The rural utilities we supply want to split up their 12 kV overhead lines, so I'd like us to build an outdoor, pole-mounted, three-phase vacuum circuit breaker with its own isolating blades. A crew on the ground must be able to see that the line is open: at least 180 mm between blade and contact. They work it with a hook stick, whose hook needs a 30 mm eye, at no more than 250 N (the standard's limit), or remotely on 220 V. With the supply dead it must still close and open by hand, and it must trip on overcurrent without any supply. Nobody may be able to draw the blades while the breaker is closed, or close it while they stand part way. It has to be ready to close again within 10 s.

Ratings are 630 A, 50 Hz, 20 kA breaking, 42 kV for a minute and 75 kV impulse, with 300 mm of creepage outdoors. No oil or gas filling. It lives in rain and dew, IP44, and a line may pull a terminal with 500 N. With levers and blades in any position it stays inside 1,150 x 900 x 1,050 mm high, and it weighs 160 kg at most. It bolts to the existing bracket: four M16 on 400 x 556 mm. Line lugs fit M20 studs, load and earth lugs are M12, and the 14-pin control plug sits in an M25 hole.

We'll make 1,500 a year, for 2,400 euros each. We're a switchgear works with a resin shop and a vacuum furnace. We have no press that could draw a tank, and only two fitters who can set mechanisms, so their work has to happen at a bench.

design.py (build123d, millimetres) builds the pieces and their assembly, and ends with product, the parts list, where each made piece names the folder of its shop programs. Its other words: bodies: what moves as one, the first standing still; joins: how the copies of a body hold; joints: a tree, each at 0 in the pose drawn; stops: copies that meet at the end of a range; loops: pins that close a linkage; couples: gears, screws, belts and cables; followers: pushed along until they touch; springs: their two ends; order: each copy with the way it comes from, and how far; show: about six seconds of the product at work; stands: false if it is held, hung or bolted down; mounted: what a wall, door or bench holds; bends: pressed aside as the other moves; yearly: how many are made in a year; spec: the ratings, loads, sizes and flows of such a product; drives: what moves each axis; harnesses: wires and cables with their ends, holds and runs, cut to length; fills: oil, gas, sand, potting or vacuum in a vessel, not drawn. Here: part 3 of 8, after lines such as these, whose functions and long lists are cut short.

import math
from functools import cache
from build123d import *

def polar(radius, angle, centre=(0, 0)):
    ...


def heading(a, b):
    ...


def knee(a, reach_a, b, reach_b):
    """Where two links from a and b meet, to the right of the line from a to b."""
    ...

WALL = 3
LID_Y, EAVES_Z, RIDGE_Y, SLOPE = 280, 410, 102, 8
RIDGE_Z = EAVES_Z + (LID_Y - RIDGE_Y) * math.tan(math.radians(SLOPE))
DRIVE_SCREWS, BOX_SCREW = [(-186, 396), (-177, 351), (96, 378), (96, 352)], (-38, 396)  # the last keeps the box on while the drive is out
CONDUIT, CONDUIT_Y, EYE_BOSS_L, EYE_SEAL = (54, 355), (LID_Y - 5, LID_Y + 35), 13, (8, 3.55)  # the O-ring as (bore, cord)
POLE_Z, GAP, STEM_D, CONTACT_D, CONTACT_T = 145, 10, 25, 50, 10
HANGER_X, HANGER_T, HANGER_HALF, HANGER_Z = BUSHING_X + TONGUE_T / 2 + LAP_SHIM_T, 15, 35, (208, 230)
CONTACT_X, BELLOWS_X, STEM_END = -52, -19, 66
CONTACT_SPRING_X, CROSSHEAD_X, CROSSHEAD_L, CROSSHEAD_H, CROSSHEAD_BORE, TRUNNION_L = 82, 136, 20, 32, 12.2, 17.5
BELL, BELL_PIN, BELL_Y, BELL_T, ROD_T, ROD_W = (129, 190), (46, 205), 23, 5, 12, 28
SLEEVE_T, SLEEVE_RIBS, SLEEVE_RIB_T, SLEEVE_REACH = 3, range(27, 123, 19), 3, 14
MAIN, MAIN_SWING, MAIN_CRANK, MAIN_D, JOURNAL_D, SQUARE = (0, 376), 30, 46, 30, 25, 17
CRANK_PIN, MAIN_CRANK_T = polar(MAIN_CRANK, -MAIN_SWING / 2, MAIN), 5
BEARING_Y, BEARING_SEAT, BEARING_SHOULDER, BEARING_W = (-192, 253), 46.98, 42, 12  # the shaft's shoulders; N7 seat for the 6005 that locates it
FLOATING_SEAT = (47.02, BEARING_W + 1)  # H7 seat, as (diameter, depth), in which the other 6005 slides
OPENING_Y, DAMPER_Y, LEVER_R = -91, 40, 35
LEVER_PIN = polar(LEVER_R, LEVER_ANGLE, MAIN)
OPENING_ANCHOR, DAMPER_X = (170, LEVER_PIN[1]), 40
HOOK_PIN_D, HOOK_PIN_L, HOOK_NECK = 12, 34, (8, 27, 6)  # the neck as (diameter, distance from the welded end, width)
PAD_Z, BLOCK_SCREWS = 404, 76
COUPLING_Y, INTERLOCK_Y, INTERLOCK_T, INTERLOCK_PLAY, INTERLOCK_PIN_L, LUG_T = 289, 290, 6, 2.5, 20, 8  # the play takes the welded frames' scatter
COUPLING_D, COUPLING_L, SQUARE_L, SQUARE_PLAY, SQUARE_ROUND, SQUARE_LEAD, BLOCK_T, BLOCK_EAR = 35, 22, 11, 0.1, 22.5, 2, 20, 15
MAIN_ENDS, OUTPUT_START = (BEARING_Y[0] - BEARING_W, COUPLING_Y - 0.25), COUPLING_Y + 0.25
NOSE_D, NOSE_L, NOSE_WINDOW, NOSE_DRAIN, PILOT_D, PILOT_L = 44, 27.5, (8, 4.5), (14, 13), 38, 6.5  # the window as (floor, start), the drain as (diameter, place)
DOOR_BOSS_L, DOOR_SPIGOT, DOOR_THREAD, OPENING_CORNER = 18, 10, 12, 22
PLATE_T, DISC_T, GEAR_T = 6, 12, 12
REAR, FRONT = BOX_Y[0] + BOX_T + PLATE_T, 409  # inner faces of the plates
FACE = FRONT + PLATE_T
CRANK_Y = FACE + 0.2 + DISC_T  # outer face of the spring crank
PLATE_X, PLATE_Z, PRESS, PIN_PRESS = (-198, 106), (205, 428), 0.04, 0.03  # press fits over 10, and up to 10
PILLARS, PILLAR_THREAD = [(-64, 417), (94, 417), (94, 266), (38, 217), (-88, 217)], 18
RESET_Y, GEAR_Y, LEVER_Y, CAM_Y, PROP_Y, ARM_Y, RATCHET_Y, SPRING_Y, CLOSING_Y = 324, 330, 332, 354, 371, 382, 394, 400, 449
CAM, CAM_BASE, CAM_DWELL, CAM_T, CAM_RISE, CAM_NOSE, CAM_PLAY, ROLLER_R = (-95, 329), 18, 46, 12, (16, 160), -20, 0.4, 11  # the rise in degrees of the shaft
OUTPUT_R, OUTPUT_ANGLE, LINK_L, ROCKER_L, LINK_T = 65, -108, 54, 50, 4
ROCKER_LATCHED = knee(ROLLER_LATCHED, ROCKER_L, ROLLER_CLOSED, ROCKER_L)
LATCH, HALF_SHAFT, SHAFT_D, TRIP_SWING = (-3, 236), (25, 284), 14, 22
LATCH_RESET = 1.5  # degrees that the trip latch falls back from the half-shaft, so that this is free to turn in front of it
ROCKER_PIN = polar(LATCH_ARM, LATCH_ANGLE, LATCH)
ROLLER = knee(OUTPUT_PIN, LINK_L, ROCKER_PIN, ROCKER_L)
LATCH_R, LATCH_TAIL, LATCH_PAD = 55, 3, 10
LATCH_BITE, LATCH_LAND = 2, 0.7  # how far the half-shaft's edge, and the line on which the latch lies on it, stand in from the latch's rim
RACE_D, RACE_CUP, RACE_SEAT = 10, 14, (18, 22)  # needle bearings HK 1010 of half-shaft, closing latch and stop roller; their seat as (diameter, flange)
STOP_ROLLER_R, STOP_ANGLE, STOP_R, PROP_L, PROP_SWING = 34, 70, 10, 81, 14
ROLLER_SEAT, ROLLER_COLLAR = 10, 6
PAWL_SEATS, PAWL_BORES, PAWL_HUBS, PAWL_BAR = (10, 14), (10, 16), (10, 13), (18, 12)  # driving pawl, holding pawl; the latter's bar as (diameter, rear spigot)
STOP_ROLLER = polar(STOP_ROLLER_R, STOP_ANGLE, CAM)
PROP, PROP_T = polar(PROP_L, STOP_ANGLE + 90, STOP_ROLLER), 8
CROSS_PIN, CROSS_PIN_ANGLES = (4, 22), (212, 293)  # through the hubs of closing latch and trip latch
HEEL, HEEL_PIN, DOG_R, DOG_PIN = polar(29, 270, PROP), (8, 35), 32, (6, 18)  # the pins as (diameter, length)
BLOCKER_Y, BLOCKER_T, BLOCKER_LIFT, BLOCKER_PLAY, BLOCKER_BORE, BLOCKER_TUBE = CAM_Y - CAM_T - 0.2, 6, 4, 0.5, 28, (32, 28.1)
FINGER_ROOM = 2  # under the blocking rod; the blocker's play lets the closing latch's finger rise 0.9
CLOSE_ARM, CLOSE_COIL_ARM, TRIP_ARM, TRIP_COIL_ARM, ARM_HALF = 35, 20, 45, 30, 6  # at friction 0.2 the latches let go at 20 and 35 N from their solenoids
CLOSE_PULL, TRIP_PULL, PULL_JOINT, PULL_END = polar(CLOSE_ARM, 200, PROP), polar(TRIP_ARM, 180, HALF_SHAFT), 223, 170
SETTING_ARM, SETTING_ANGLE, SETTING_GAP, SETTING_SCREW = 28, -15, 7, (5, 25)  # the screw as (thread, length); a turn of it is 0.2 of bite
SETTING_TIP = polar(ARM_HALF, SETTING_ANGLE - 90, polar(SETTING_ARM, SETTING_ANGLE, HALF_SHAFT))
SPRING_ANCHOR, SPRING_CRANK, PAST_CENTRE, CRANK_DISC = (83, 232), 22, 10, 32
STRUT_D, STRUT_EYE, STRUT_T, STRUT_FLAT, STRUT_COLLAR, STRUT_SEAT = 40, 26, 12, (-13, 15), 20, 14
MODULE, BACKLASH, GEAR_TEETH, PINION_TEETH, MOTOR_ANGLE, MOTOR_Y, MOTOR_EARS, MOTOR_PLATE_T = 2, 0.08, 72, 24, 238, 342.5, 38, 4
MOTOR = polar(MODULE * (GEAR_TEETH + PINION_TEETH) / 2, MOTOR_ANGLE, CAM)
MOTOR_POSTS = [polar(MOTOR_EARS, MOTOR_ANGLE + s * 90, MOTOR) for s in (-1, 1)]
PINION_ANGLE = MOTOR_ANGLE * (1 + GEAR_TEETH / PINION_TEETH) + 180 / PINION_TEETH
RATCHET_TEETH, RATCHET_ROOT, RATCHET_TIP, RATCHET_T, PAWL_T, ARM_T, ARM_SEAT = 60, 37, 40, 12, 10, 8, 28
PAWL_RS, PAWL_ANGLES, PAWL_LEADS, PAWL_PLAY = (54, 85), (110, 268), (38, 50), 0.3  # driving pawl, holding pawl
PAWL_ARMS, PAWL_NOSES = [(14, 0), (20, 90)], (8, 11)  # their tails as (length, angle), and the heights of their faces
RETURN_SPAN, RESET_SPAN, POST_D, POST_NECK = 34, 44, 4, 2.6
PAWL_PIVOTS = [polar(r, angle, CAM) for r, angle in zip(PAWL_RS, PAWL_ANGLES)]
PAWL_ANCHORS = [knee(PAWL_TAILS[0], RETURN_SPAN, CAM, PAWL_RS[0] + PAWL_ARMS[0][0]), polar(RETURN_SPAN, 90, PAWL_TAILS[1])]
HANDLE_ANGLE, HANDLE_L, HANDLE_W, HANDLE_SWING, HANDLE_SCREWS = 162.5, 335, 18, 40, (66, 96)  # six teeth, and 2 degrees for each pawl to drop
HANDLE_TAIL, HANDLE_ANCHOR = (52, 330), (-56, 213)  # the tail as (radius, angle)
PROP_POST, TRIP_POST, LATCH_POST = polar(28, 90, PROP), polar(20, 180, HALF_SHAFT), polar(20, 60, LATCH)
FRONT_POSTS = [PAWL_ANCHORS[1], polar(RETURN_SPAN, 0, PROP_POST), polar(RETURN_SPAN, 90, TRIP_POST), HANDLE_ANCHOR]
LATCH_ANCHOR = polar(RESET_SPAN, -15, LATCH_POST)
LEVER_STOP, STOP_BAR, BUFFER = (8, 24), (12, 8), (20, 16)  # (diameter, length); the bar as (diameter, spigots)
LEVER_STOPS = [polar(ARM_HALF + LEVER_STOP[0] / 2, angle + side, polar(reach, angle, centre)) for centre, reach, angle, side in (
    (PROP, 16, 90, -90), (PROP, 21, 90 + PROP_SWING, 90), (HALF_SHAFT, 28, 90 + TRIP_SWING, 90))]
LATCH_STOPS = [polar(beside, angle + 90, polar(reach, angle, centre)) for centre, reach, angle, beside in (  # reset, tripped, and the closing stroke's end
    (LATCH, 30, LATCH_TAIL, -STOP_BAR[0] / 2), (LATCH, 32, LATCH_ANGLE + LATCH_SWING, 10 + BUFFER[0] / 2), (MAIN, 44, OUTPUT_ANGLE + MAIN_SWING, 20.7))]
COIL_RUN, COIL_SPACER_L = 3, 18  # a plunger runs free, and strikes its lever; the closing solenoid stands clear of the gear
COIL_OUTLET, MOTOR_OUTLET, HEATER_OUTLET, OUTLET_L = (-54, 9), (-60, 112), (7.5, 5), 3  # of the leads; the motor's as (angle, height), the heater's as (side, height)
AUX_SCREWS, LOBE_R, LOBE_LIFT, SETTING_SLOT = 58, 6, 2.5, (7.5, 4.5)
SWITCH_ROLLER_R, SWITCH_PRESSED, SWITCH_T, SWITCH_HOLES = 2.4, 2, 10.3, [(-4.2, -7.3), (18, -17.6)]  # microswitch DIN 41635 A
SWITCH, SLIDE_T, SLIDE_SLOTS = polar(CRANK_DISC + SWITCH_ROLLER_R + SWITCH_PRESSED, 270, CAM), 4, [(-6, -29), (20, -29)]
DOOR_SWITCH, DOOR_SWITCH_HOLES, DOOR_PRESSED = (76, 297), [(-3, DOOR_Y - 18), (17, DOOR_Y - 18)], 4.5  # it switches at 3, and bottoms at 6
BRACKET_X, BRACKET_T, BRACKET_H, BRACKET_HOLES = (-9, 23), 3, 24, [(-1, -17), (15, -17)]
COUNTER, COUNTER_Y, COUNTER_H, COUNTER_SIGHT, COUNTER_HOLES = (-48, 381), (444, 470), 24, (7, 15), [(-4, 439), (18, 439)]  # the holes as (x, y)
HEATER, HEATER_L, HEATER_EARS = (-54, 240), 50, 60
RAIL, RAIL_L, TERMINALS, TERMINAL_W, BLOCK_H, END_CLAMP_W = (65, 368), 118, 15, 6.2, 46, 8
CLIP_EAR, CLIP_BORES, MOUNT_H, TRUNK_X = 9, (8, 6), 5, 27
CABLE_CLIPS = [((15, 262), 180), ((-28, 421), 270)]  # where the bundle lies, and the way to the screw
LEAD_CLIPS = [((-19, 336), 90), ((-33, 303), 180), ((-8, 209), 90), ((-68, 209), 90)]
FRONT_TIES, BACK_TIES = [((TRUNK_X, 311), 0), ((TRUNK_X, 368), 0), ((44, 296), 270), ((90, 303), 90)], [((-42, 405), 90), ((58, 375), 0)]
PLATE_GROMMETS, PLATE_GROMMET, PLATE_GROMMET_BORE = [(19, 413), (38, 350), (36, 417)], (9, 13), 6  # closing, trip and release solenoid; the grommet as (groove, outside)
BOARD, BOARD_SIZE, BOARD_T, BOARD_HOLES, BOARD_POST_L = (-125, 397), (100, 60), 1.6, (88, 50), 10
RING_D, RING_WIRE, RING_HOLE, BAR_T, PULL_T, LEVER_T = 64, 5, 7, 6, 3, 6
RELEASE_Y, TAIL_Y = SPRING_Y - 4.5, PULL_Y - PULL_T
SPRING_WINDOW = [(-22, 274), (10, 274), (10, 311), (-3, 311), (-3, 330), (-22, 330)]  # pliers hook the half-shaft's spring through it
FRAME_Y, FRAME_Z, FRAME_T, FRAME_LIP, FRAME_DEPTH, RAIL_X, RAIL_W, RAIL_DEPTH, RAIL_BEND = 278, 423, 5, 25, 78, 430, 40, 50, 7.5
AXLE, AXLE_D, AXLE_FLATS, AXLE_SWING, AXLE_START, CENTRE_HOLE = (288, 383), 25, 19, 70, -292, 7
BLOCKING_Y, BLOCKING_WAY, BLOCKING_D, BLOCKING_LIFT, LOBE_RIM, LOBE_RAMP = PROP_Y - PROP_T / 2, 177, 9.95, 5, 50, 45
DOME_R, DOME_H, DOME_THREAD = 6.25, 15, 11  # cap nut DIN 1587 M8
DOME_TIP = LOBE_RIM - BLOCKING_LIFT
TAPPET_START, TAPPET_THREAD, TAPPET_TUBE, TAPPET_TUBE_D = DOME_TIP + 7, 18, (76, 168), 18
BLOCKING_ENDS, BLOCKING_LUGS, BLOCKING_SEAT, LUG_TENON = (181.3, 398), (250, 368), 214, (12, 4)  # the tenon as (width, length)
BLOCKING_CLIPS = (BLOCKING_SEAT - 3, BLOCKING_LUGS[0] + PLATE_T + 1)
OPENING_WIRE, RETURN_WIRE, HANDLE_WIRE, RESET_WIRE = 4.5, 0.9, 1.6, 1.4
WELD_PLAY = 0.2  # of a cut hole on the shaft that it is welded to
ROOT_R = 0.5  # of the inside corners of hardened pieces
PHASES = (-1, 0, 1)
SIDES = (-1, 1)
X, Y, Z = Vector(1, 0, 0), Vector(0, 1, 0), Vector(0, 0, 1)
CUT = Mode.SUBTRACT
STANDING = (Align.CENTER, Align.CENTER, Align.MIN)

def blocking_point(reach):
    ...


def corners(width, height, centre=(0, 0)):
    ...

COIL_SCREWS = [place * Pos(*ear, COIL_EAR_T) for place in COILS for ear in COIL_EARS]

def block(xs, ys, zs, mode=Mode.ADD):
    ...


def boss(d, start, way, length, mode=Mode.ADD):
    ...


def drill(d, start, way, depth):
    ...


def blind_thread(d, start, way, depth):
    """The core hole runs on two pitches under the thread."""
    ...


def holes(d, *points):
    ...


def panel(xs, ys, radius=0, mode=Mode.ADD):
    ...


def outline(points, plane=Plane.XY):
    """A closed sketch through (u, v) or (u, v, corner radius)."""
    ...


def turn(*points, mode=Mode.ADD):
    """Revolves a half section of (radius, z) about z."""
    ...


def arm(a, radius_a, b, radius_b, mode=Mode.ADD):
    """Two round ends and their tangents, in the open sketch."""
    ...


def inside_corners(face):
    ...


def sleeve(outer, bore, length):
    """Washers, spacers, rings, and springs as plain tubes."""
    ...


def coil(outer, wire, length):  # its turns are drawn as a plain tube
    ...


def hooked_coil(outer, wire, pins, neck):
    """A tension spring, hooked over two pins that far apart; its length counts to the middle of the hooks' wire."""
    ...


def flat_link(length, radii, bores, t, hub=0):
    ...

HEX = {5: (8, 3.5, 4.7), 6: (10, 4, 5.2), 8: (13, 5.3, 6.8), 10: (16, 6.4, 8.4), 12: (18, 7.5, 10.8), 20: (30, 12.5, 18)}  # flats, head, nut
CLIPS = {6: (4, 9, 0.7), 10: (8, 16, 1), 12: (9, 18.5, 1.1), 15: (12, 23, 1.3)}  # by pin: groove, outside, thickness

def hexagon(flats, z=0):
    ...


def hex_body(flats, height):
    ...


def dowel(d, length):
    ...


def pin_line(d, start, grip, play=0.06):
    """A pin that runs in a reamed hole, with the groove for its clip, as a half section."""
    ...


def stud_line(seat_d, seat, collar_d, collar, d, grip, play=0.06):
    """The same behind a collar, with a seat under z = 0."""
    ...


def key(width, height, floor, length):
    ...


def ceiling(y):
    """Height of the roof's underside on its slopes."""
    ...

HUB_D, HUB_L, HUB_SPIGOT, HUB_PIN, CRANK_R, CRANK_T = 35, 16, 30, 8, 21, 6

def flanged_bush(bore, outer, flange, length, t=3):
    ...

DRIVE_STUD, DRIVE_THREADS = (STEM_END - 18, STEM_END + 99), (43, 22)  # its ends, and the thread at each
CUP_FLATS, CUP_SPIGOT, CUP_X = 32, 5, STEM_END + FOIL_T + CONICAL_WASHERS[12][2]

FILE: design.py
@cache
def make_spring_cup():
    """Clamps the foil link to the stem with 15 kN, through a conical washer, and centres the contact spring."""
    with BuildPart() as part:
        extrude(hexagon(CUP_FLATS, CUP_X), CONTACT_SPRING_X - CUP_X)
        boss(24, (0, 0, CONTACT_SPRING_X), Z, CUP_SPIGOT)
        chamfer(part.edges().sort_by(Axis.Z)[-1], 1)
        drill(12, (0, 0, STEM_END), Z, DRIVE_THREADS[0])
    return part.part


@cache
def make_contact_spring():  # 52 N/mm: 1,000 N at touch, 1,190 N closed; the air on the bellows adds 127 N
    return coil(35, 5, CROSSHEAD_X - CROSSHEAD_L / 2 - CONTACT_SPRING_X)


@cache
def make_crosshead():
    half = BELL_Y - 0.5
    with BuildPart() as part:
        boss(9.8, (0, -half - TRUNNION_L, 0), Y, 2 * (half + TRUNNION_L))
        chamfer(part.edges().filter_by(GeomType.CIRCLE), 0.5)
        Box(CROSSHEAD_L, 2 * half, CROSSHEAD_H)
        drill(CROSSHEAD_BORE, (-CROSSHEAD_L / 2, 0, 0), X, CROSSHEAD_L)
    return part.part


def offset_from(origin, point):
    return (point[0] - origin[0], point[1] - origin[1])


@cache
def make_bell_plate():
    eye, fork = offset_from(BELL, BELL_PIN), offset_from(BELL, (CROSSHEAD_X, POLE_Z))
    way = heading((0, 0), fork)
    with BuildPart() as part:
        with BuildSketch():
            arm((0, 0), 16, eye, 11)
            arm((0, 0), 16, fork, 13)
            arm(polar(-2, way, fork), 5, polar(20, way, fork), 5, CUT)
            holes(20 + WELD_PLAY, (0, 0))
            holes(10, eye)
        extrude(amount=BELL_T)
    return part.part


@cache
def make_bell_hub():
    return sleeve(20, 12, 2 * HANGER_HALF - 0.6)


@cache
def make_insulating_rod():
    return flat_link(math.dist(BELL_PIN, CRANK_PIN), (ROD_W / 2, ROD_W / 2), (10, 10), ROD_T)


@cache
def make_rod_sleeve():
    """Seals the insulating rod's cut edges; its ribs make the creepage 260."""
    with BuildPart() as part:
        with BuildSketch(*[Plane.YZ.offset(x) for x in SLEEVE_RIBS]):
            with Locations((0, ROD_T / 2)):
                RectangleRounded(ROD_W + 2 * SLEEVE_REACH, ROD_T + 2 * SLEEVE_REACH, SLEEVE_REACH)
        extrude(amount=SLEEVE_RIB_T / 2, both=True)
        fillet(part.edges().filter_by(Plane.YZ), 1)
        with BuildSketch(Plane.YZ.offset(SLEEVE_RIBS[0] - 6)):
            with Locations((0, ROD_T / 2)):
                RectangleRounded(ROD_W + 2 * SLEEVE_T, ROD_T + 2 * SLEEVE_T, SLEEVE_T)
        extrude(amount=SLEEVE_RIBS[-1] - SLEEVE_RIBS[0] + 12)
        add(make_insulating_rod(), mode=CUT)
    return part.part


@cache
def make_rod_spacer():
    return sleeve(16, 10.2, BELL_Y - ROD_T / 2 - 0.3)


# ---------------------------------------------------------------- main shaft

def square_end(y0, y1):
    """Its corners are turned off."""
    with BuildSketch(Plane.XZ.offset(-y1)) as sketch:
        Rectangle(SQUARE - SQUARE_PLAY, SQUARE - SQUARE_PLAY)
        Circle(SQUARE_ROUND / 2, mode=Mode.INTERSECT)
    drill(MAIN_D, (0, y0, 0), Y, y1 - y0)
    extrude(sketch.sketch, y1 - y0)


def make_main_shaft():
    """Lies along y, in its place."""
    start, end = MAIN_ENDS
    with BuildPart() as part:
        boss(JOURNAL_D + 0.012, (0, start, 0), Y, end - start)
        chamfer(part.edges().filter_by(GeomType.CIRCLE), 1)
        boss(MAIN_D, (0, BEARING_Y[0], 0), Y, BEARING_Y[1] - BEARING_Y[0])
        square_end(end - SQUARE_L, end)
    return part.part


@cache
def make_main_crank():
    return flat_link(MAIN_CRANK, (22, 11), (MAIN_D + WELD_PLAY, 10), MAIN_CRANK_T)


@cache
def make_shaft_lever():
    return flat_link(LEVER_R, (20, 12), (MAIN_D + WELD_PLAY, HOOK_PIN_D + WELD_PLAY), 10, hub=23)


HOUSING_L, LIP_SEAL, LIP_SEAL_STOP = LID_Y - WALL - BEARING_Y[1], (35, JOURNAL_D, 7), 2


def make_bearing_housing(stock=0):
    """Its nose passes the lid's wall and centres the drive on the main shaft; the interlock's crank swings in the window, and rain falls through the drain.
    Its seats are bored on the welded lid, in one set-up with the pads of the other bearing."""
    with BuildPart() as part:
        seat, seal, pilot = [d / 2 - stock for d in (BEARING_SEAT, LIP_SEAL[0], PILOT_D)]
        nose, shoulder = [(pilot, 0), (pilot, -NOSE_L), (NOSE_D / 2, -NOSE_L), (NOSE_D / 2, 0)], HOUSING_L - BEARING_W + stock
        turn((13.5, 0), *nose, (29, 0), (30, 1), (30, HOUSING_L), (24, HOUSING_L), (seat, HOUSING_L - 1 - 2 * stock), (seat, shoulder),
             (BEARING_SHOULDER / 2 + stock, shoulder), (seal, HOUSING_L - BEARING_W - 3.5 - stock), (seal, LIP_SEAL_STOP), (13.5, LIP_SEAL_STOP))
        block((-NOSE_D, NOSE_D), (NOSE_WINDOW[0], NOSE_D), (-NOSE_L, -NOSE_WINDOW[1]), CUT)
        drill(NOSE_DRAIN[0], (0, 0, -NOSE_DRAIN[1]), -Y, NOSE_D)
    return part.part


PAD_D, PAD_H, PAD_THREAD = 18, ceiling(BEARING_Y[0] - BLOCK_T / 2) - PAD_Z, 10


@cache
def make_bearing_pad():
    with BuildPart() as part:
        Cylinder(PAD_D / 2, 2 * PAD_H, align=STANDING)
        split(bisect_by=Plane((0, 0, PAD_H), z_dir=(0, *polar(1, 90 + SLOPE))), keep=Keep.BOTTOM)
        blind_thread(8, (0, 0, 0), Z, PAD_THREAD)
    return part.part


def make_bearing_block():
    top = PAD_Z - MAIN[1]
    half = [(top, 0), (top, top - BLOCK_EAR, 2), (47, top - BLOCK_EAR, 1), (47, top)]
    with BuildPart() as part:
        with BuildSketch():
            Circle(top)
            add(outline(half + [(-p[0], *p[1:]) for p in half[::-1]]))
            holes(BEARING_SHOULDER, (0, 0))
        extrude(amount=BLOCK_T)
        drill(FLOATING_SEAT[0], (0, 0, 0), Z, FLOATING_SEAT[1])
        for s in SIDES:
            drill(9, (s * BLOCK_SCREWS / 2, top, BLOCK_T / 2), -Y, BLOCK_EAR)
    return part.part


def roof_lug(hole):
    drop = RIDGE_Z - WALL - LEVER_PIN[1]
    with BuildPart() as part:
        with BuildSketch():
            Circle(20)
            panel((-20, 20), (0, drop))
            holes(hole, (0, 0))
        extrude(amount=LUG_T)
    return part.part


def make_spring_lug():
    return roof_lug(HOOK_PIN_D + WELD_PLAY)


def make_damper_lug():
    return roof_lug(20)


@cache
def make_opening_pin():
    neck, reach, width = HOOK_NECK
    with BuildPart() as part:
        add(dowel(HOOK_PIN_D, HOOK_PIN_L))
        with Locations((0, 0, reach)):
            Torus((neck + width) / 2, width / 2, mode=CUT)
    return part.part


def make_opening_spring():  # pulls 420 N open, 670 N closed
    return hooked_coil(30, OPENING_WIRE, math.dist(LEVER_PIN, OPENING_ANCHOR), HOOK_NECK[0])


DAMPER_FACE, DAMPER_STROKE = LEVER_PIN[0] + 12, 8


def damper_body():
    with BuildPart() as part:
        Cylinder(10, 70, align=STANDING)
        drill(6.1, (0, 0, 0), Z, 30)
    return part.part


def make_coupling():
    """Joins the squares of main shaft and output shaft, and carries the interlock's crank."""
    with BuildPart() as part:
        with BuildSketch():
            Circle(COUPLING_D / 2)
            Rectangle(SQUARE, SQUARE, mode=CUT)
            holes(SQUARE + 0.5, (0, 0))
        extrude(amount=COUPLING_L / 2, both=True)
        chamfer([e for e in part.edges() if e.is_closed], 1)
    return part.part


def make_interlock_crank():
    """Sits astride the coupling."""
    return flat_link(LEVER_R, (14, 11), (COUPLING_D, 10), CRANK_T)


def interlock_slot(width, reach=22, mode=CUT):
    """Along the bar's stroke of 18."""
    way = heading(LEVER_PIN, AXLE)
    arm(polar(-INTERLOCK_PLAY, way, AXLE), width / 2, polar(reach, way, AXLE), width / 2, mode)


def make_interlock_bar():
    """When the breaker closes, the keyhole's slot takes a pair of the operating shaft's flats, and locks the blades shut or open.
    The flats enter it up to 2.2 degrees from either end; from 0.5 degrees on, the blocking rod bars the closing."""
    level = FRAME_Z - 5
    with BuildPart() as part:
        with BuildSketch():
            arm(LEVER_PIN, 11, (60, level), 10)
            arm((60, level), 10, (AXLE[0] + 24, level), 10)
            panel((AXLE[0] - 26, AXLE[0] + 48), (AXLE[1] - 36, level + 10), 10)
            holes(12, LEVER_PIN)  # for a bronze bush on the stainless pin
            interlock_slot(AXLE_D + 1, INTERLOCK_PLAY)
            interlock_slot(AXLE_FLATS + 0.6, 28)
        extrude(amount=INTERLOCK_T)
    return part.part


def make_interlock_guide():
    """Rides on the operating shaft's round, and keeps the keyhole in line with the flats."""
    with BuildPart() as part:
        with BuildSketch():
            interlock_slot(AXLE_D + 2 * LUG_T + 1, mode=Mode.ADD)
            interlock_slot(AXLE_D + 0.2)
        extrude(amount=LUG_T)
    return part.part


# ---------------------------------------------------------------- closing interlock

def make_interlock_cam():
    """Unless the blades are fully shut or fully open, its lobe holds tappet and blocking rod in, over the closing latch's finger."""
    flanks = []
    for way, s in ((BLOCKING_WAY, 1), (BLOCKING_WAY - AXLE_SWING, -1)):
        touch = polar(-DOME_R, way + s * LOBE_RAMP, polar(DOME_TIP + DOME_R, way))
        flanks += [polar(run, way + s * (LOBE_RAMP - 90), touch) for run in (-4, 25)][::s]
    with BuildPart() as part:
        with BuildSketch():
            Circle(LOBE_RIM)
            add(outline([(0, 0), *flanks]), mode=Mode.INTERSECT)
            Circle(CRANK_R)
            holes(HUB_SPIGOT + WELD_PLAY, (0, 0))
        extrude(amount=CRANK_T)
    return part.part


def make_tappet():
    """The cap nut on its thread is set until the blocking rod just clears the finger, and locked."""
    shoulder = TAPPET_START + TAPPET_THREAD + 2
    with BuildPart() as part:
        turn((0, TAPPET_START), (3.2, TAPPET_START), (4, TAPPET_START + 0.8), (4, shoulder), (BLOCKING_D / 2, shoulder + 1),
             (BLOCKING_D / 2, BLOCKING_ENDS[0] - 1), (BLOCKING_D / 2 - 1, BLOCKING_ENDS[0]), (0, BLOCKING_ENDS[0]))
    return part.part


def cap_nut():
    with BuildPart() as part:
        hex_body(HEX[8][0], 6.5)
        boss(2 * DOME_R, (0, 0, 1), Z, DOME_H - DOME_R - 1)
        with Locations((0, 0, DOME_H - DOME_R)):
            Sphere(DOME_R, arc_size1=0, align=STANDING)
        drill(8, (0, 0, 0), Z, DOME_THREAD)
    return part.part


def make_tappet_tube():
    return sleeve(TAPPET_TUBE_D, 12, TAPPET_TUBE[1] - TAPPET_TUBE[0])


def make_blocking_rod():
    (start, end), (groove, outer, t) = BLOCKING_ENDS, CLIPS[10]
    with BuildPart() as part:
        boss(BLOCKING_D, (0, 0, start), Z, end - start)
        chamfer(part.edges().sort_by(Axis.Z)[0], 1)
        with Locations(*[(0, 0, z) for z in BLOCKING_CLIPS]):
            add(sleeve(outer, groove, t + 0.05), mode=CUT)
    return part.part


def make_blocking_spring():  # keeps rod and tappet on the cam with 10 N
    return coil(13, 1.1, BLOCKING_LUGS[0] - BLOCKING_SEAT)


def tenon_lug(y, bore):
    """Its tenon is welded into the front plate."""
    reach, (width, length) = FRONT - y, LUG_TENON
    with BuildPart() as part:
        with BuildSketch():
            Circle(10)
            panel((-10, 10), (0, reach))
            panel((-width / 2, width / 2), (reach, reach + length))
            holes(bore, (0, 0))
        extrude(amount=PLATE_T)
    return part.part


@cache
def make_rod_lug():
    return tenon_lug(BLOCKING_Y, 12)


# ---------------------------------------------------------------- spring drive

def plan_of(place):
    return (place.position.X, place.position.Z)


SWITCH_SCREWS, SLIDE_SCREWS = [[(SWITCH[0] + u, SWITCH[1] + v) for u, v in places] for places in (SWITCH_HOLES, SLIDE_SLOTS)]
AUX_EARS = [(MAIN[0], MAIN[1] + s * AUX_SCREWS / 2) for s in SIDES]
RAIL_SCREWS = [(RAIL[0], RAIL[1] + s * (RAIL_L / 2 - 6)) for s in SIDES]
BOARD_POSTS, COIL_POSTS = corners(*BOARD_HOLES, BOARD), [*map(plan_of, COIL_SCREWS[:2])]
PULL_JOINTS = [(x, PULL_JOINT) for x, _ in (CLOSE_PULL, TRIP_PULL)]

CLIP_SCREWS, MOUNT_SCREWS = [[polar(CLIP_EAR, way, point) for point, way in row] for row in (CABLE_CLIPS + LEAD_CLIPS, FRONT_TIES + BACK_TIES)]
BRACKET_SCREWS = [(x + u, z + v) for x, z in (DOOR_SWITCH, COUNTER) for u, v in BRACKET_HOLES]
HEATER_SCREWS = [(HEATER[0] + s * HEATER_EARS / 2, HEATER[1]) for s in SIDES]


# The plates' holes by diameter
SHAFT_BORES, LATCH_SEATS = {32: [CAM], 30: [MAIN]}, {RACE_SEAT[0]: [PROP, HALF_SHAFT]}
REAR_HOLES = {"bored": SHAFT_BORES, "reamed": {**LATCH_SEATS, PAWL_BAR[1]: [LATCH, PAWL_PIVOTS[1]], STOP_BAR[1] - PIN_PRESS: LATCH_STOPS + LEVER_STOPS},
              "drilled": {12: DRIVE_SCREWS, 10: PILLARS, 7: MOTOR_POSTS + COIL_POSTS, POST_D: [LATCH_ANCHOR]}, "tapped": {4: [*map(plan_of, COIL_SCREWS[2:4])]}}
FRONT_HOLES = {"bored": SHAFT_BORES, "reamed": {**LATCH_SEATS, PAWL_SEATS[1]: PAWL_PIVOTS[1:], 12: [LATCH]},
               "drilled": {8.2: PILLARS, STOP_BAR[1] + 0.05: LATCH_STOPS, POST_D: FRONT_POSTS},
               "tapped": {4: [*AUX_EARS, *RAIL_SCREWS, *CLIP_SCREWS, *MOUNT_SCREWS, *BRACKET_SCREWS, *SLIDE_SCREWS, *HEATER_SCREWS, *map(plan_of, COIL_SCREWS[4:])],
                          3: BOARD_POSTS}}


def plate_holes(table):
    for kind in table.values():
        for d, points in kind.items():
            holes(d, *points)


def make_rear_plate():
    (left, right), (low, high) = PLATE_X, PLATE_Z
    with BuildPart() as part:
        with BuildSketch():
            add(outline([(left, high, OPENING_CORNER), (left, low, OPENING_CORNER), (right, low, 5), (right, high, 5)]))
            plate_holes(REAR_HOLES)
            holes(23, CONDUIT, BOX_SCREW)
        extrude(amount=PLATE_T)
    return part.part


def make_front_plate():
    """It leaves the drive's four screws and those of the pull tails free for a key, so that the drive is built on the bench and exchanged whole."""
    (low, high), right, (x, upper), (_, lower) = PLATE_Z, PLATE_X[1], *DRIVE_SCREWS[2:]
    notch = [(right, lower - 10, 3), (x - 10, lower - 10, 6), (x - 10, upper + 10, 6), (right, upper + 10, 3)]
    with BuildPart() as part:
        with BuildSketch():
            add(outline([(right, low, 5), *notch, (right, high, 5), (-177, high, 5), (-177, 366, 5), (-150, 366, 5), (-150, 312, 5), (-112, 290, 5), (-112, low, 5)]))
            add(outline([(*point, 5) for point in SPRING_WINDOW]), mode=CUT)
            plate_holes(FRONT_HOLES)
            holes(STRUT_SEAT + WELD_PLAY, SPRING_ANCHOR)
            holes(10, PULL_JOINTS[1])
            holes(PLATE_GROMMET[0], *PLATE_GROMMETS)
            with Locations(*[Pos(blocking_point(reach + PLATE_T / 2)) * Rot(0, 0, BLOCKING_WAY) for reach in BLOCKING_LUGS],
                           Pos(polar(SETTING_GAP + PLATE_T / 2, SETTING_ANGLE - 90, SETTING_TIP)) * Rot(0, 0, SETTING_ANGLE - 90)):
                Rectangle(PLATE_T + WELD_PLAY, LUG_TENON[0] + WELD_PLAY, mode=CUT)
        extrude(amount=PLATE_T)
    return part.part


@cache
def make_pillar():
    with BuildPart() as part:
        turn((0, -4), (4.95, -4), (4.95, 0), (8, 0), (8, FRONT - REAR), (0, FRONT - REAR))
        blind_thread(8, (0, 0, FRONT - REAR), -Z, PILLAR_THREAD)
    return part.part


@cache
def make_latch_stop():
    """Lies in both plates, since it takes blows."""
    return spindle(*STOP_BAR, 0)


def make_latch_buffer():
    """Takes the tripped latch's 1 J; it is stretched onto its stop."""
    return sleeve(BUFFER[0], STOP_BAR[0] - 0.5, BUFFER[1])


def make_pilot_bush():
    """Bears the output shaft in the rear plate; its flange enters the nose of the main shaft's bearing housing."""
    r, seat, pilot, end = JOURNAL_D / 2, (30 + PRESS) / 2, (PILOT_D - 0.06) / 2, -PLATE_T - PILOT_L
    with BuildPart() as part:
        turn((r, end), (pilot - 0.5, end), (pilot, end + 1), (pilot, -PLATE_T), (seat, -PLATE_T), (seat, 2.2), (seat - 0.3, 3), (r + 0.5, 3), (r, 1.8))
    return part.part


CHARGING_D, CHARGING_ENDS, CHARGING_COLLAR, COLLAR_D = 20, (REAR - 5, FACE + 13), (CAM_Y, ARM_Y - ARM_T - 0.7), 30
HUB_SQUARE, CRANK_SQUARE, HUB_PLAY, RACE_PLAY = (25, 21), (CHARGING_D, 16), 0.06, 0.01  # each square as (across its round corners, across its flats)
NEEDLE_D, NEEDLE_W, THRUST_RING, SHIM_PACK, SPACER_TUBE = 26, 10, (35, CHARGING_D, 1), (35, 25, 2), (30, 26, 7.7)  # the rings as (outside, bore, width)
CHARGING_SHOULDERS = (GEAR_Y - GEAR_T, RATCHET_Y + SHIM_PACK[2] + SPACER_TUBE[2])
CHARGING_FLATS = [(HUB_SQUARE, (CHARGING_SHOULDERS[0], CAM_Y)), (HUB_SQUARE, (ARM_Y, CHARGING_SHOULDERS[1])), (CRANK_SQUARE, (CRANK_Y - DISC_T, CHARGING_ENDS[1]))]
MOTOR_SPINDLE, MOTOR_COLLAR, MOTOR_BOSS, MOTOR_KEY, KEY_ANGLE, MOTOR_THREAD = 15, 18, 25, (5, 5, 4.5, 18), 90, 10  # the key as (width, height, floor, length)
CLUTCH_D, CLUTCH_W, CLUTCH_FLANGE, CLUTCH_SEAT, CLUTCH_COVER_T = 32, 20, 35, GEAR_T + 0.2, 1
CLUTCH_Y = GEAR_Y + 0.1 + CLUTCH_W - CLUTCH_SEAT
CLICK, CLICK_D, CLICK_L, CLICK_W, CLICK_SWING = (12, 0), 5, 12, 3, 20  # the clutch's pawl: its heel, and how far it can duck
CLICK_SPRING, CLICK_SPRING_D = (3, -9.8), 3  # the floor of the spring's hole


def square_hole(d, flats):
    with BuildSketch() as sketch:
        Circle(d / 2)
        Rectangle(flats, flats, mode=Mode.INTERSECT)
    return sketch.sketch


def make_charging_shaft(stock=0):
    """Lies along y, in its place. Its journals are the needles' races; gear, cam, ratchet and crank sit on squares, at under 50 MPa."""
    with BuildPart() as part:
        boss(CHARGING_D - RACE_PLAY + 2 * stock, (0, CHARGING_ENDS[0], 0), Y, CHARGING_ENDS[1] - CHARGING_ENDS[0])
        chamfer(part.edges().filter_by(GeomType.CIRCLE), 0.5 + stock)
        for d, (start, end) in ((HUB_SQUARE[0] - HUB_PLAY + 2 * stock, CHARGING_SHOULDERS), (COLLAR_D, CHARGING_COLLAR)):
            boss(d, (0, start, 0), Y, end - start)
        for (_, flats), (start, end) in CHARGING_FLATS:
            with BuildSketch(Plane.XY, Plane.ZY):
                for s in SIDES:
                    panel(sorted((s * (flats - HUB_PLAY) / 2, s * COLLAR_D)), (start - ROOT_R, end + ROOT_R), ROOT_R)
            extrude(amount=COLLAR_D / 2, both=True, mode=CUT)
    return part.part


@cache
def make_charging_bush():
    """Its bore is the R7 seat of a needle bearing HK 2010; a mandrel in it keeps that size while the bush is pressed into the plate."""
    return flanged_bush(NEEDLE_D - PRESS, 32, 40, PLATE_T, NEEDLE_W - PLATE_T)


@cache
def make_needle_seat():
    """The same for a needle bearing HK 1010."""
    return flanged_bush(RACE_CUP - PIN_PRESS, *RACE_SEAT, PLATE_T, NEEDLE_W - PLATE_T)


@cache
def latch_bearing():
    with BuildPart() as part:
        add(sleeve(RACE_CUP, RACE_D + 0.03, NEEDLE_W))
        chamfer(part.edges().filter_by(GeomType.CIRCLE).sort_by(SortBy.RADIUS)[:2], 0.4)
    return part.part


@cache
def make_shaft_spacer():
    return sleeve(*SPACER_TUBE)


def spur_gear(teeth):
    """Involute teeth of 20 degrees."""
    pitch = MODULE * teeth / 2
    base, root, tip = pitch * math.cos(math.radians(20)), pitch - 1.25 * MODULE, pitch + MODULE

    def unwound(r):
        pressure = math.acos(base / r)
        return math.tan(pressure) - pressure

    start = max(base, root)
    radii = [start + (tip - start) * (k / 4) ** 1.5 for k in range(5)]
    flank = [(r, math.degrees((math.pi * MODULE / 2 - BACKLASH) / (2 * pitch) + unwound(pitch) - unwound(r))) for r in radii]
    foot, step = flank[0][1] + (start > root), 360 / teeth
    with BuildSketch() as sketch:
        with BuildLine():
            for a in (k * step for k in range(teeth)):
                for s in SIDES:
                    Spline(*[polar(r, a + s * half) for r, half in flank])
                    if start > root:
                        Line(polar(root, a + s * foot), polar(start, a + s * flank[0][1]))
                ThreePointArc(*[polar(tip, a + s * flank[-1][1]) for s in PHASES])
                ThreePointArc(polar(root, a + foot), polar(root, a + step / 2), polar(root, a + step - foot))
        make_face()
    return sketch.sketch


def clutch_keyway():
    width, height, floor, _ = MOTOR_KEY
    with BuildSketch() as sketch:
        with Locations(Rot(0, 0, KEY_ANGLE)):
            panel((0, floor + height + ROOT_R), (-width / 2, width / 2), ROOT_R)
    return sketch.sketch


CLICK_THROAT = polar(CLICK_W / 2, 180 - CLICK_SWING, polar(2, -90 - CLICK_SWING, CLICK))
CLICK_POCKET = [(CLUTCH_D / 2 + 1, CLICK_THROAT[1]), CLICK_THROAT, polar(CLICK_L + 4, -90 - CLICK_SWING, CLICK_THROAT)]


def make_clutch_hub():
    """Keyed on the motor's shaft, it drives the pinion by one pawl in one of two notches, and lets handle and closing spring run ahead.
    From 2 degrees past centre the spring throws the shaft on to its latch, which takes the notch 24 degrees away from the pawl;
    the braked motor stops within 10 of these, so that it never bears on the latch."""
    r, flange = (CLUTCH_D - 0.1) / 2, CLUTCH_W - CLUTCH_SEAT
    with BuildPart() as part:
        turn((MOTOR_SPINDLE / 2, 0), (CLUTCH_FLANGE / 2, 0), (CLUTCH_FLANGE / 2, flange), (r, flange), (r, CLUTCH_W), (MOTOR_SPINDLE / 2, CLUTCH_W))
        extrude(clutch_keyway(), CLUTCH_W, mode=CUT)
        with BuildSketch(Plane.XY.offset(flange)):
            add(outline([*CLICK_POCKET, (CLICK_POCKET[0][0], CLICK_POCKET[2][1])]))
            with Locations(CLICK):
                Circle(CLICK_D / 2)
        extrude(amount=CLUTCH_SEAT, mode=CUT)
        drill(CLICK_SPRING_D + 0.2, (*CLICK_SPRING, flange + CLUTCH_SEAT / 2), X, CLICK[0] - CLICK_SPRING[0])
    return part.part


def make_clutch_pawl():
    with BuildPart() as part:
        with BuildSketch() as sketch:
            Circle((CLICK_D - 0.1) / 2)
            panel((-CLICK_W / 2, CLICK_W / 2), (-CLICK_L, 0), ROOT_R)
            fillet(inside_corners(sketch.face()), 2.5)
        extrude(amount=GEAR_T)
    return part.part


def make_clutch_spring():
    return coil(CLICK_SPRING_D, 0.3, CLICK[0] - CLICK_W / 2 - CLICK_SPRING[0])


def make_clutch_cover():
    return sleeve(CLUTCH_FLANGE + 3, MOTOR_SPINDLE + 0.2, CLUTCH_COVER_T)


def make_gear():
    """It is also the flywheel, which holds the contacts' mean closing speed to 0.5 m/s."""
    with BuildPart() as part:
        with BuildSketch():
            add(spur_gear(GEAR_TEETH))
            add(square_hole(*HUB_SQUARE), mode=CUT)
        extrude(amount=GEAR_T)
        with PolarLocations(40, 6):
            Hole(12)
    return part.part


def d_section(d, flat):
    with BuildSketch() as sketch:
        Circle(d / 2)
        panel((flat, d), (-d, d), mode=CUT)
    return sketch.sketch


def pinion_bore(stock=0):
    """With two notches for the clutch's pawl."""
    with BuildSketch() as sketch:
        Circle(CLUTCH_D / 2 - stock)
        with PolarLocations(0, 2, -PINION_ANGLE):
            panel((0, CLICK[0] + CLICK_W / 2), (-CLICK_L, 0), ROOT_R)
    return sketch.sketch


def make_pinion():
    with BuildPart() as part:
        extrude(spur_gear(PINION_TEETH), GEAR_T)
        extrude(pinion_bore(), GEAR_T, mode=CUT)
    return part.part


MOTOR_R, MOTOR_SCREWS = 27, [polar(23, MOTOR_ANGLE + 45 + 90 * k) for k in range(4)]


def motor_case():
    bore, r = MOTOR_COLLAR / 2 + 0.05, MOTOR_BOSS / 2
    with BuildPart() as part:
        turn((bore, 3), (r, 3), (r, 0), (30, 0), (30, -46), (MOTOR_R, -46), (MOTOR_R, -124, 4), (10, -124), (10, -128), (0, -128), (0, -10), (bore, -10))
        for point in MOTOR_SCREWS:
            drill(5, (*point, 0), -Z, MOTOR_THREAD)
        boss(9, (0, 0, -MOTOR_OUTLET[1]), polar(1, MOTOR_OUTLET[0]), MOTOR_R + OUTLET_L)
    return part.part


def motor_shaft():
    shoulder = MOTOR_Y - CLUTCH_Y
    with BuildPart() as part:
        turn((0, -10), (MOTOR_COLLAR / 2, -10), (MOTOR_COLLAR / 2, shoulder), *pin_line(MOTOR_SPINDLE, shoulder, CLUTCH_W + CLUTCH_COVER_T))
        add(Pos(0, 0, shoulder + CLUTCH_W / 2) * Rot(0, 0, KEY_ANGLE) * key(*MOTOR_KEY), mode=CUT)
    return part.part


def make_motor_plate():
    ears = [offset_from(MOTOR, p) for p in MOTOR_POSTS]
    with BuildPart() as part:
        with BuildSketch():
            for ear in ears:
                arm((0, 0), 30, ear, 8)
            holes(MOTOR_BOSS + 0.2, (0, 0))
            holes(5.3, *ears, *MOTOR_SCREWS)
        extrude(amount=MOTOR_PLATE_T)
    return part.part


def welded_spacer(length, d):
    with BuildPart() as part:
        turn((0, -4), (3.45, -4), (3.45, 0), (5, 0), (5, length), (0, length))
        blind_thread(d, (0, 0, length), -Z, MOTOR_THREAD)
    return part.part


@cache
def make_motor_spacer():
    return welded_spacer(MOTOR_Y - MOTOR_PLATE_T - REAR, 5)


@cache
def make_coil_spacer():
    return welded_spacer(COIL_SPACER_L, 4)


def closing_law(turned):
    """The main shaft's angle when the charging shaft has turned so far past its latch."""
    share = min(max((turned - CAM_RISE[0]) / (CAM_RISE[1] - CAM_RISE[0]), 0), 1)
    return MAIN_SWING * math.sin(share * math.pi / 2) ** 2


def cam_pitch(turned):
    """The roller's centre as seen from the cam."""
    roller = knee(polar(OUTPUT_R, OUTPUT_ANGLE + closing_law(turned), MAIN), LINK_L, ROCKER_LATCHED, ROCKER_L)
    return polar(math.dist(CAM, roller), heading(CAM, roller) - turned)


def make_cam():
    """Lays the trip latch on the half-shaft, rises while closing, dwells while charging, and ends in a hook over the roller's pocket."""
    rise = [polar(ROLLER_R, heading(cam_pitch(t - 0.01), cam_pitch(t + 0.01)) - 90, cam_pitch(t)) for t in range(CAM_RISE[0], CAM_RISE[1] + 1, 8)]
    start, end = heading((0, 0), rise[0]), heading((0, 0), rise[-1])
    seat = heading(CAM, ROLLER) + 3
    pocket = polar(math.dist(CAM, ROLLER) + 1 - CAM_PLAY, seat)
    with BuildPart() as part:
        with BuildSketch():
            with BuildLine():
                Spline(*rise, tangents=[polar(1, start - 90), polar(1, end - 90)])
                dwell = ThreePointArc(rise[-1], polar(CAM_DWELL, 90), polar(CAM_DWELL, CAM_NOSE))
                hollow = ThreePointArc(*[polar(ROLLER_R + 1, seat + a, pocket) for a in (100, 140, 180)])
                Line(dwell @ 1, hollow @ 0)
                Spline(hollow @ 1, rise[0], tangents=[polar(1, seat - 90), polar(1, start - 90)])
            make_face()
            add(square_hole(*HUB_SQUARE), mode=CUT)
            holes(ROLLER_SEAT, polar(STOP_ROLLER_R, STOP_ANGLE))
        extrude(amount=CAM_T)
    return part.part


def make_cam_roller():
    return sleeve(2 * ROLLER_R, 10, CAM_T)


@cache
def make_link():
    return flat_link(LINK_L, (10, 10), (10, 10), LINK_T)


@cache
def make_rocker():
    return flat_link(ROCKER_L, (10, 10), (10, 10), LINK_T)


def make_roller_stud(stock=0):
    """Pressed in up to its collar; its journal is the needles' race."""
    with BuildPart() as part:
        turn(*stud_line(ROLLER_SEAT + PIN_PRESS + 2 * stock, CAM_T, RACE_CUP, ROLLER_COLLAR, RACE_D, NEEDLE_W + 0.4, RACE_PLAY - 2 * stock))
        fillet(part.edges().filter_by(GeomType.CIRCLE).filter_by_position(Axis.Z, ROLLER_COLLAR - 1, ROLLER_COLLAR + 1).sort_by(SortBy.RADIUS)[0], ROOT_R)
    return part.part


def make_stop_roller():
    return sleeve(2 * STOP_R, RACE_CUP - PIN_PRESS, NEEDLE_W)


def make_driving_pawl_stud():
    """Pressed in up to its collar; a clip keeps the pawl."""
    with BuildPart() as part:
        turn(*stud_line(PAWL_SEATS[0] + PIN_PRESS, ARM_T, PAWL_SEATS[0] + 4, 0.8, PAWL_BORES[0], PAWL_T + 0.4))
    return part.part


PAWL_SPACER = (20, 17, FRONT - RATCHET_Y + 0.8)
PAWL_SHOULDER = PAWL_SPACER[2] + PAWL_T + 0.2 + ROOT_R


def make_holding_pawl_stud():
    """Lies in both plates. After closing, the spring turns the shaft back onto the pawl by one tooth at most: 2.8 J and 8 kN, which bend it with 370 MPa."""
    span, (d, spigot) = FRONT - REAR, PAWL_BAR
    seat, journal, end = (PAWL_SEATS[1] + PRESS) / 2, (PAWL_BORES[1] - HUB_PLAY) / 2, (spigot - HUB_PLAY) / 2
    with BuildPart() as part:
        turn((0, -PLATE_T), (seat - 0.3, -PLATE_T), (seat, 0.8 - PLATE_T), (seat, 0), (journal, 0), (journal, PAWL_SHOULDER, ROOT_R), (d / 2, PAWL_SHOULDER),
             (d / 2, span - 0.2), (end, span - 0.2), (end, span + 4.5), (end - 1, span + 5.5), (0, span + 5.5))
    return part.part


def make_pawl_spacer():
    return sleeve(*PAWL_SPACER)


def make_ratchet():
    """Its teeth are fine, so that the shaft can't gather speed when it falls back onto a pawl.
    Seven are left uncut, so that the handle idles once the spring is charged; they pass the holding pawl during the closing stroke."""
    step, first = 360 / RATCHET_TEETH, PAWL_ANGLES[0] + PAWL_LEADS[0] + HANDLE_SWING
    teeth = [polar(r, first + k * step) for k in range(RATCHET_TEETH - 7) for r in (RATCHET_ROOT, RATCHET_TIP)]
    with BuildPart() as part:
        with BuildSketch() as sketch:
            with BuildLine():
                edge = Polyline(polar(RATCHET_TIP, first - step), *teeth)
                ThreePointArc(edge @ 1, polar(RATCHET_TIP, first - 2 * step), edge @ 0)
            make_face()
            fillet(inside_corners(sketch.face()), ROOT_R)
            add(square_hole(*HUB_SQUARE), mode=CUT)
        extrude(amount=RATCHET_T)
    return part.part


def pawl(n, play):
    """Its x points away from the ratchet's axis; its face is ground back by the play, in degrees."""
    wheel, lead, hub, tail = (-PAWL_RS[n], 0), PAWL_LEADS[n], PAWL_HUBS[n], polar(*PAWL_ARMS[n])
    with BuildPart() as part:
        with BuildSketch():
            arm((0, 0), hub, tail, 4.5)
            add(outline([polar(hub - 1, 40), (*polar(RATCHET_ROOT + PAWL_NOSES[n], lead - play, wheel), 2), (*polar(RATCHET_ROOT - 0.1, lead - play, wheel), ROOT_R),
                         (*polar(RATCHET_TIP + 2, lead - 8, wheel), 3), polar(hub - 1, 200)]))
            holes(PAWL_BORES[n], (0, 0))
            holes(POST_D, tail)
        extrude(amount=PAWL_T)
    return part.part


def make_pawl(play=PAWL_PLAY):
    return pawl(0, play)


def make_holding_pawl(play=PAWL_PLAY):
    return pawl(1, play)


ARM_POSTS = [PAWL_ANCHORS[0], polar(*HANDLE_TAIL, CAM)]
ARM_PIVOT, ARM_ANCHOR, ARM_TAIL = [offset_from(CAM, p) for p in (PAWL_PIVOTS[0], *ARM_POSTS)]
ARM_HOLES = {"reamed": {PAWL_SEATS[0]: [ARM_PIVOT]}, "drilled": {POST_D: [ARM_ANCHOR, ARM_TAIL]},
             "tapped": {6: [polar(r, HANDLE_ANGLE) for r in HANDLE_SCREWS]}}


def make_charging_arm():
    with BuildPart() as part:
        with BuildSketch():
            arm((0, 0), 21, polar(HANDLE_SCREWS[1], HANDLE_ANGLE), 9)
            arm((0, 0), 21, ARM_PIVOT, PAWL_HUBS[0])
            arm(ARM_PIVOT, PAWL_HUBS[0], ARM_ANCHOR, 5)
            arm((0, 0), 21, ARM_TAIL, 5)
            holes(ARM_SEAT, (0, 0))
            plate_holes(ARM_HOLES)
        extrude(amount=ARM_T)
    return part.part


@cache
def spindle(d=SHAFT_D, journal=9.95, play=0.2):
    """From the front plate's inner face to the rear plate."""
    span = FRONT - REAR
    with BuildPart() as part:
        boss(journal, (0, 0, -5.5), Z, span + 11)
        chamfer(part.edges().filter_by(GeomType.CIRCLE), 0.5)
        boss(d, (0, 0, play), Z, span - 2 * play)
        if play:
            fillet([e for e in part.edges().filter_by(GeomType.CIRCLE).filter_by_position(Axis.Z, 0, span) if e.radius < d / 2 - 1], ROOT_R)
    return part.part


RACE_SHOULDER = NEEDLE_W - PLATE_T + 0.2


def needle_spindle(stock):
    """Its journals are the needles' races."""
    return spindle(SHAFT_D, RACE_D - RACE_PLAY + 2 * stock, RACE_SHOULDER)


def pinned(shaft, y):
    with BuildPart() as part:
        add(shaft)
        drill(CROSS_PIN[0], (SHAFT_D / 2, 0, FRONT - y), -X, SHAFT_D)
    return part.part


CROSS_PIN_YS = (PROP_Y - PROP_T / 2, CAM_Y - CAM_T / 2)


def make_latch_shaft(stock=0):
    return pinned(needle_spindle(stock), CROSS_PIN_YS[0])


def make_trip_shaft():
    return pinned(spindle(), CROSS_PIN_YS[1])


def cross_hole(angle, t):
    drill(CROSS_PIN[0], (*polar(CROSS_PIN[1], angle), t / 2), polar(-1, angle), 2 * CROSS_PIN[1])


HALF_FLAT = (FRONT - CAM_Y - 1, FRONT - CAM_Y + CAM_T + 1)
HALF_ANGLE = heading(HALF_SHAFT, knee(LATCH, LATCH_R - LATCH_BITE, HALF_SHAFT, SHAFT_D / 2)) - 90
LATCH_TOUCH = knee(LATCH, LATCH_R - LATCH_LAND, HALF_SHAFT, SHAFT_D / 2 + 0.05)
LATCH_SEAT, LATCH_FACING = polar(LATCH_R - LATCH_LAND, heading(LATCH, LATCH_TOUCH) - LATCH_RESET), heading(LATCH_TOUCH, HALF_SHAFT) - LATCH_RESET


def make_half_shaft(stock=0):
    with BuildPart() as part:
        add(needle_spindle(stock))
        with BuildSketch(Plane.XZ):
            panel((0, SHAFT_D), HALF_FLAT, ROOT_R)
        extrude(amount=SHAFT_D, both=True, mode=CUT)
    return part.part


def make_trip_latch(stock=0):
    """A ground pad on the sector's leading edge lies tangent on the half-shaft's round, so that the corner carries nothing."""
    eye = offset_from(LATCH, ROCKER_PIN)
    edge = [polar(height, LATCH_FACING, polar(run, LATCH_FACING - 90, LATCH_SEAT)) for run, height in ((25, stock), (-LATCH_PAD, stock), (-LATCH_PAD - 3, -2))]
    with BuildPart() as part:
        with BuildSketch() as sketch:
            Circle(LATCH_R + stock)
            add(outline([(0, 0), polar(80, LATCH_TAIL), *edge]), mode=Mode.INTERSECT)
            arm((0, 0), 10, eye, 10)
            arm((0, 0), 13, offset_from(LATCH, LATCH_POST), 5)
            fillet(inside_corners(sketch.face()), 2)
            holes(SHAFT_D, (0, 0))
            holes(10, eye)
            holes(POST_D, offset_from(LATCH, LATCH_POST))
        extrude(amount=CAM_T)
        cross_hole(CROSS_PIN_ANGLES[1], CAM_T)
    return part.part


PROP_WAY, PROP_END = heading(PROP, STOP_ROLLER), PROP_L - STOP_R - 0.1


def make_closing_latch(stock=0):
    """Its end is ground round about its shaft, so that the stop roller neither throws it nor has to be pushed back.
    Its finger swings up past the blocking rod's end, and is held down by that rod while the disconnector stands part way."""
    post, heel = offset_from(PROP, PROP_POST), offset_from(PROP, HEEL)
    edge = offset_from(PROP, polar(BLOCKING_D / 2, BLOCKING_WAY + 90, blocking_point(BLOCKING_ENDS[1])))
    tip = polar(FINGER_ROOM, BLOCKING_WAY + 90, edge)
    with BuildPart() as part:
        with BuildSketch() as sketch:
            add(outline([(0, 0), (10, -7), (tip[0] + 4, tip[1] - 7), polar(-4, BLOCKING_WAY, tip), polar(12, BLOCKING_WAY, tip), (0, 8)]))
            Circle(math.hypot(*edge) - 0.4, mode=Mode.INTERSECT)
            arm((0, 0), 11, polar(PROP_L, PROP_WAY), 5)
            Circle(PROP_END + stock, mode=Mode.INTERSECT)
            arm((0, 0), 11, post, 5)
            arm((0, 0), 11, heel, 8)
            fillet(inside_corners(sketch.face()), 1)
            holes(SHAFT_D, (0, 0))
            holes(POST_D, post)
            holes(HEEL_PIN[0] - PIN_PRESS, heel)
        extrude(amount=PROP_T)
        cross_hole(CROSS_PIN_ANGLES[0], PROP_T)
    return part.part


BLOCKER_ANGLE = heading(MAIN, HEEL) - BLOCKER_LIFT


def make_closing_blocker():
    """Drops behind the closing latch's heel pin while the breaker is closed, so that it can't be closed twice; the output crank's dog lifts it."""
    reach, r = math.dist(MAIN, HEEL), HEEL_PIN[0] / 2
    dog = OUTPUT_ANGLE - BLOCKER_ANGLE
    with BuildPart() as part:
        with BuildSketch():
            face = reach - r - BLOCKER_PLAY
            add(outline([(0, -12), (reach + 2, -r - 5, 2), (reach + 2, -r), (face, -r), (face, r / 2), (0, 10)]))
            Circle(22)
            root, tip = [polar(DOG_PIN[0] / 2 + ARM_HALF, dog - 90, polar(length, dog)) for length in (0, DOG_R + 2)]
            arm(root, ARM_HALF, tip, ARM_HALF)
            holes(BLOCKER_BORE, (0, 0))
        extrude(amount=BLOCKER_T)
    return part.part


def make_blocker_spacer():
    return sleeve(*BLOCKER_TUBE, BLOCKER_Y - BLOCKER_T - OUTPUT_BODY[0])


def release_lever(arms, *pins):
    """Each pin as (diameter, place)."""
    with BuildPart() as part:
        with BuildSketch():
            Circle(11.5)
            for end in arms:
                arm((0, 0), ARM_HALF, end, ARM_HALF)
            holes(SHAFT_D + WELD_PLAY, (0, 0))
            for d, place in pins:
                holes(d, place)
        extrude(amount=LEVER_T)
    return part.part


def make_closing_lever():
    pull = offset_from(PROP, CLOSE_PULL)
    return release_lever([pull, (0, CLOSE_COIL_ARM + 2)], (6, pull))


def make_closing_arm():
    return release_lever([(0, CLOSE_COIL_ARM + 2)])


@cache
def make_trip_lever():
    pull = offset_from(HALF_SHAFT, TRIP_PULL)
    return release_lever([pull, (0, TRIP_COIL_ARM + 2), polar(SETTING_ARM + 2, SETTING_ANGLE)], (6, pull), (POST_D, offset_from(HALF_SHAFT, TRIP_POST)))


def make_setting_lug():
    """Holds the screw on which the half-shaft rests, and by which the latch's bite is set."""
    return tenon_lug(RELEASE_Y - LEVER_T / 2, SETTING_SCREW[0])


def make_closing_pull():
    return flat_link(CLOSE_PULL[1] - PULL_JOINT, (ARM_HALF, ARM_HALF), (6.2, 4.2), PULL_T)
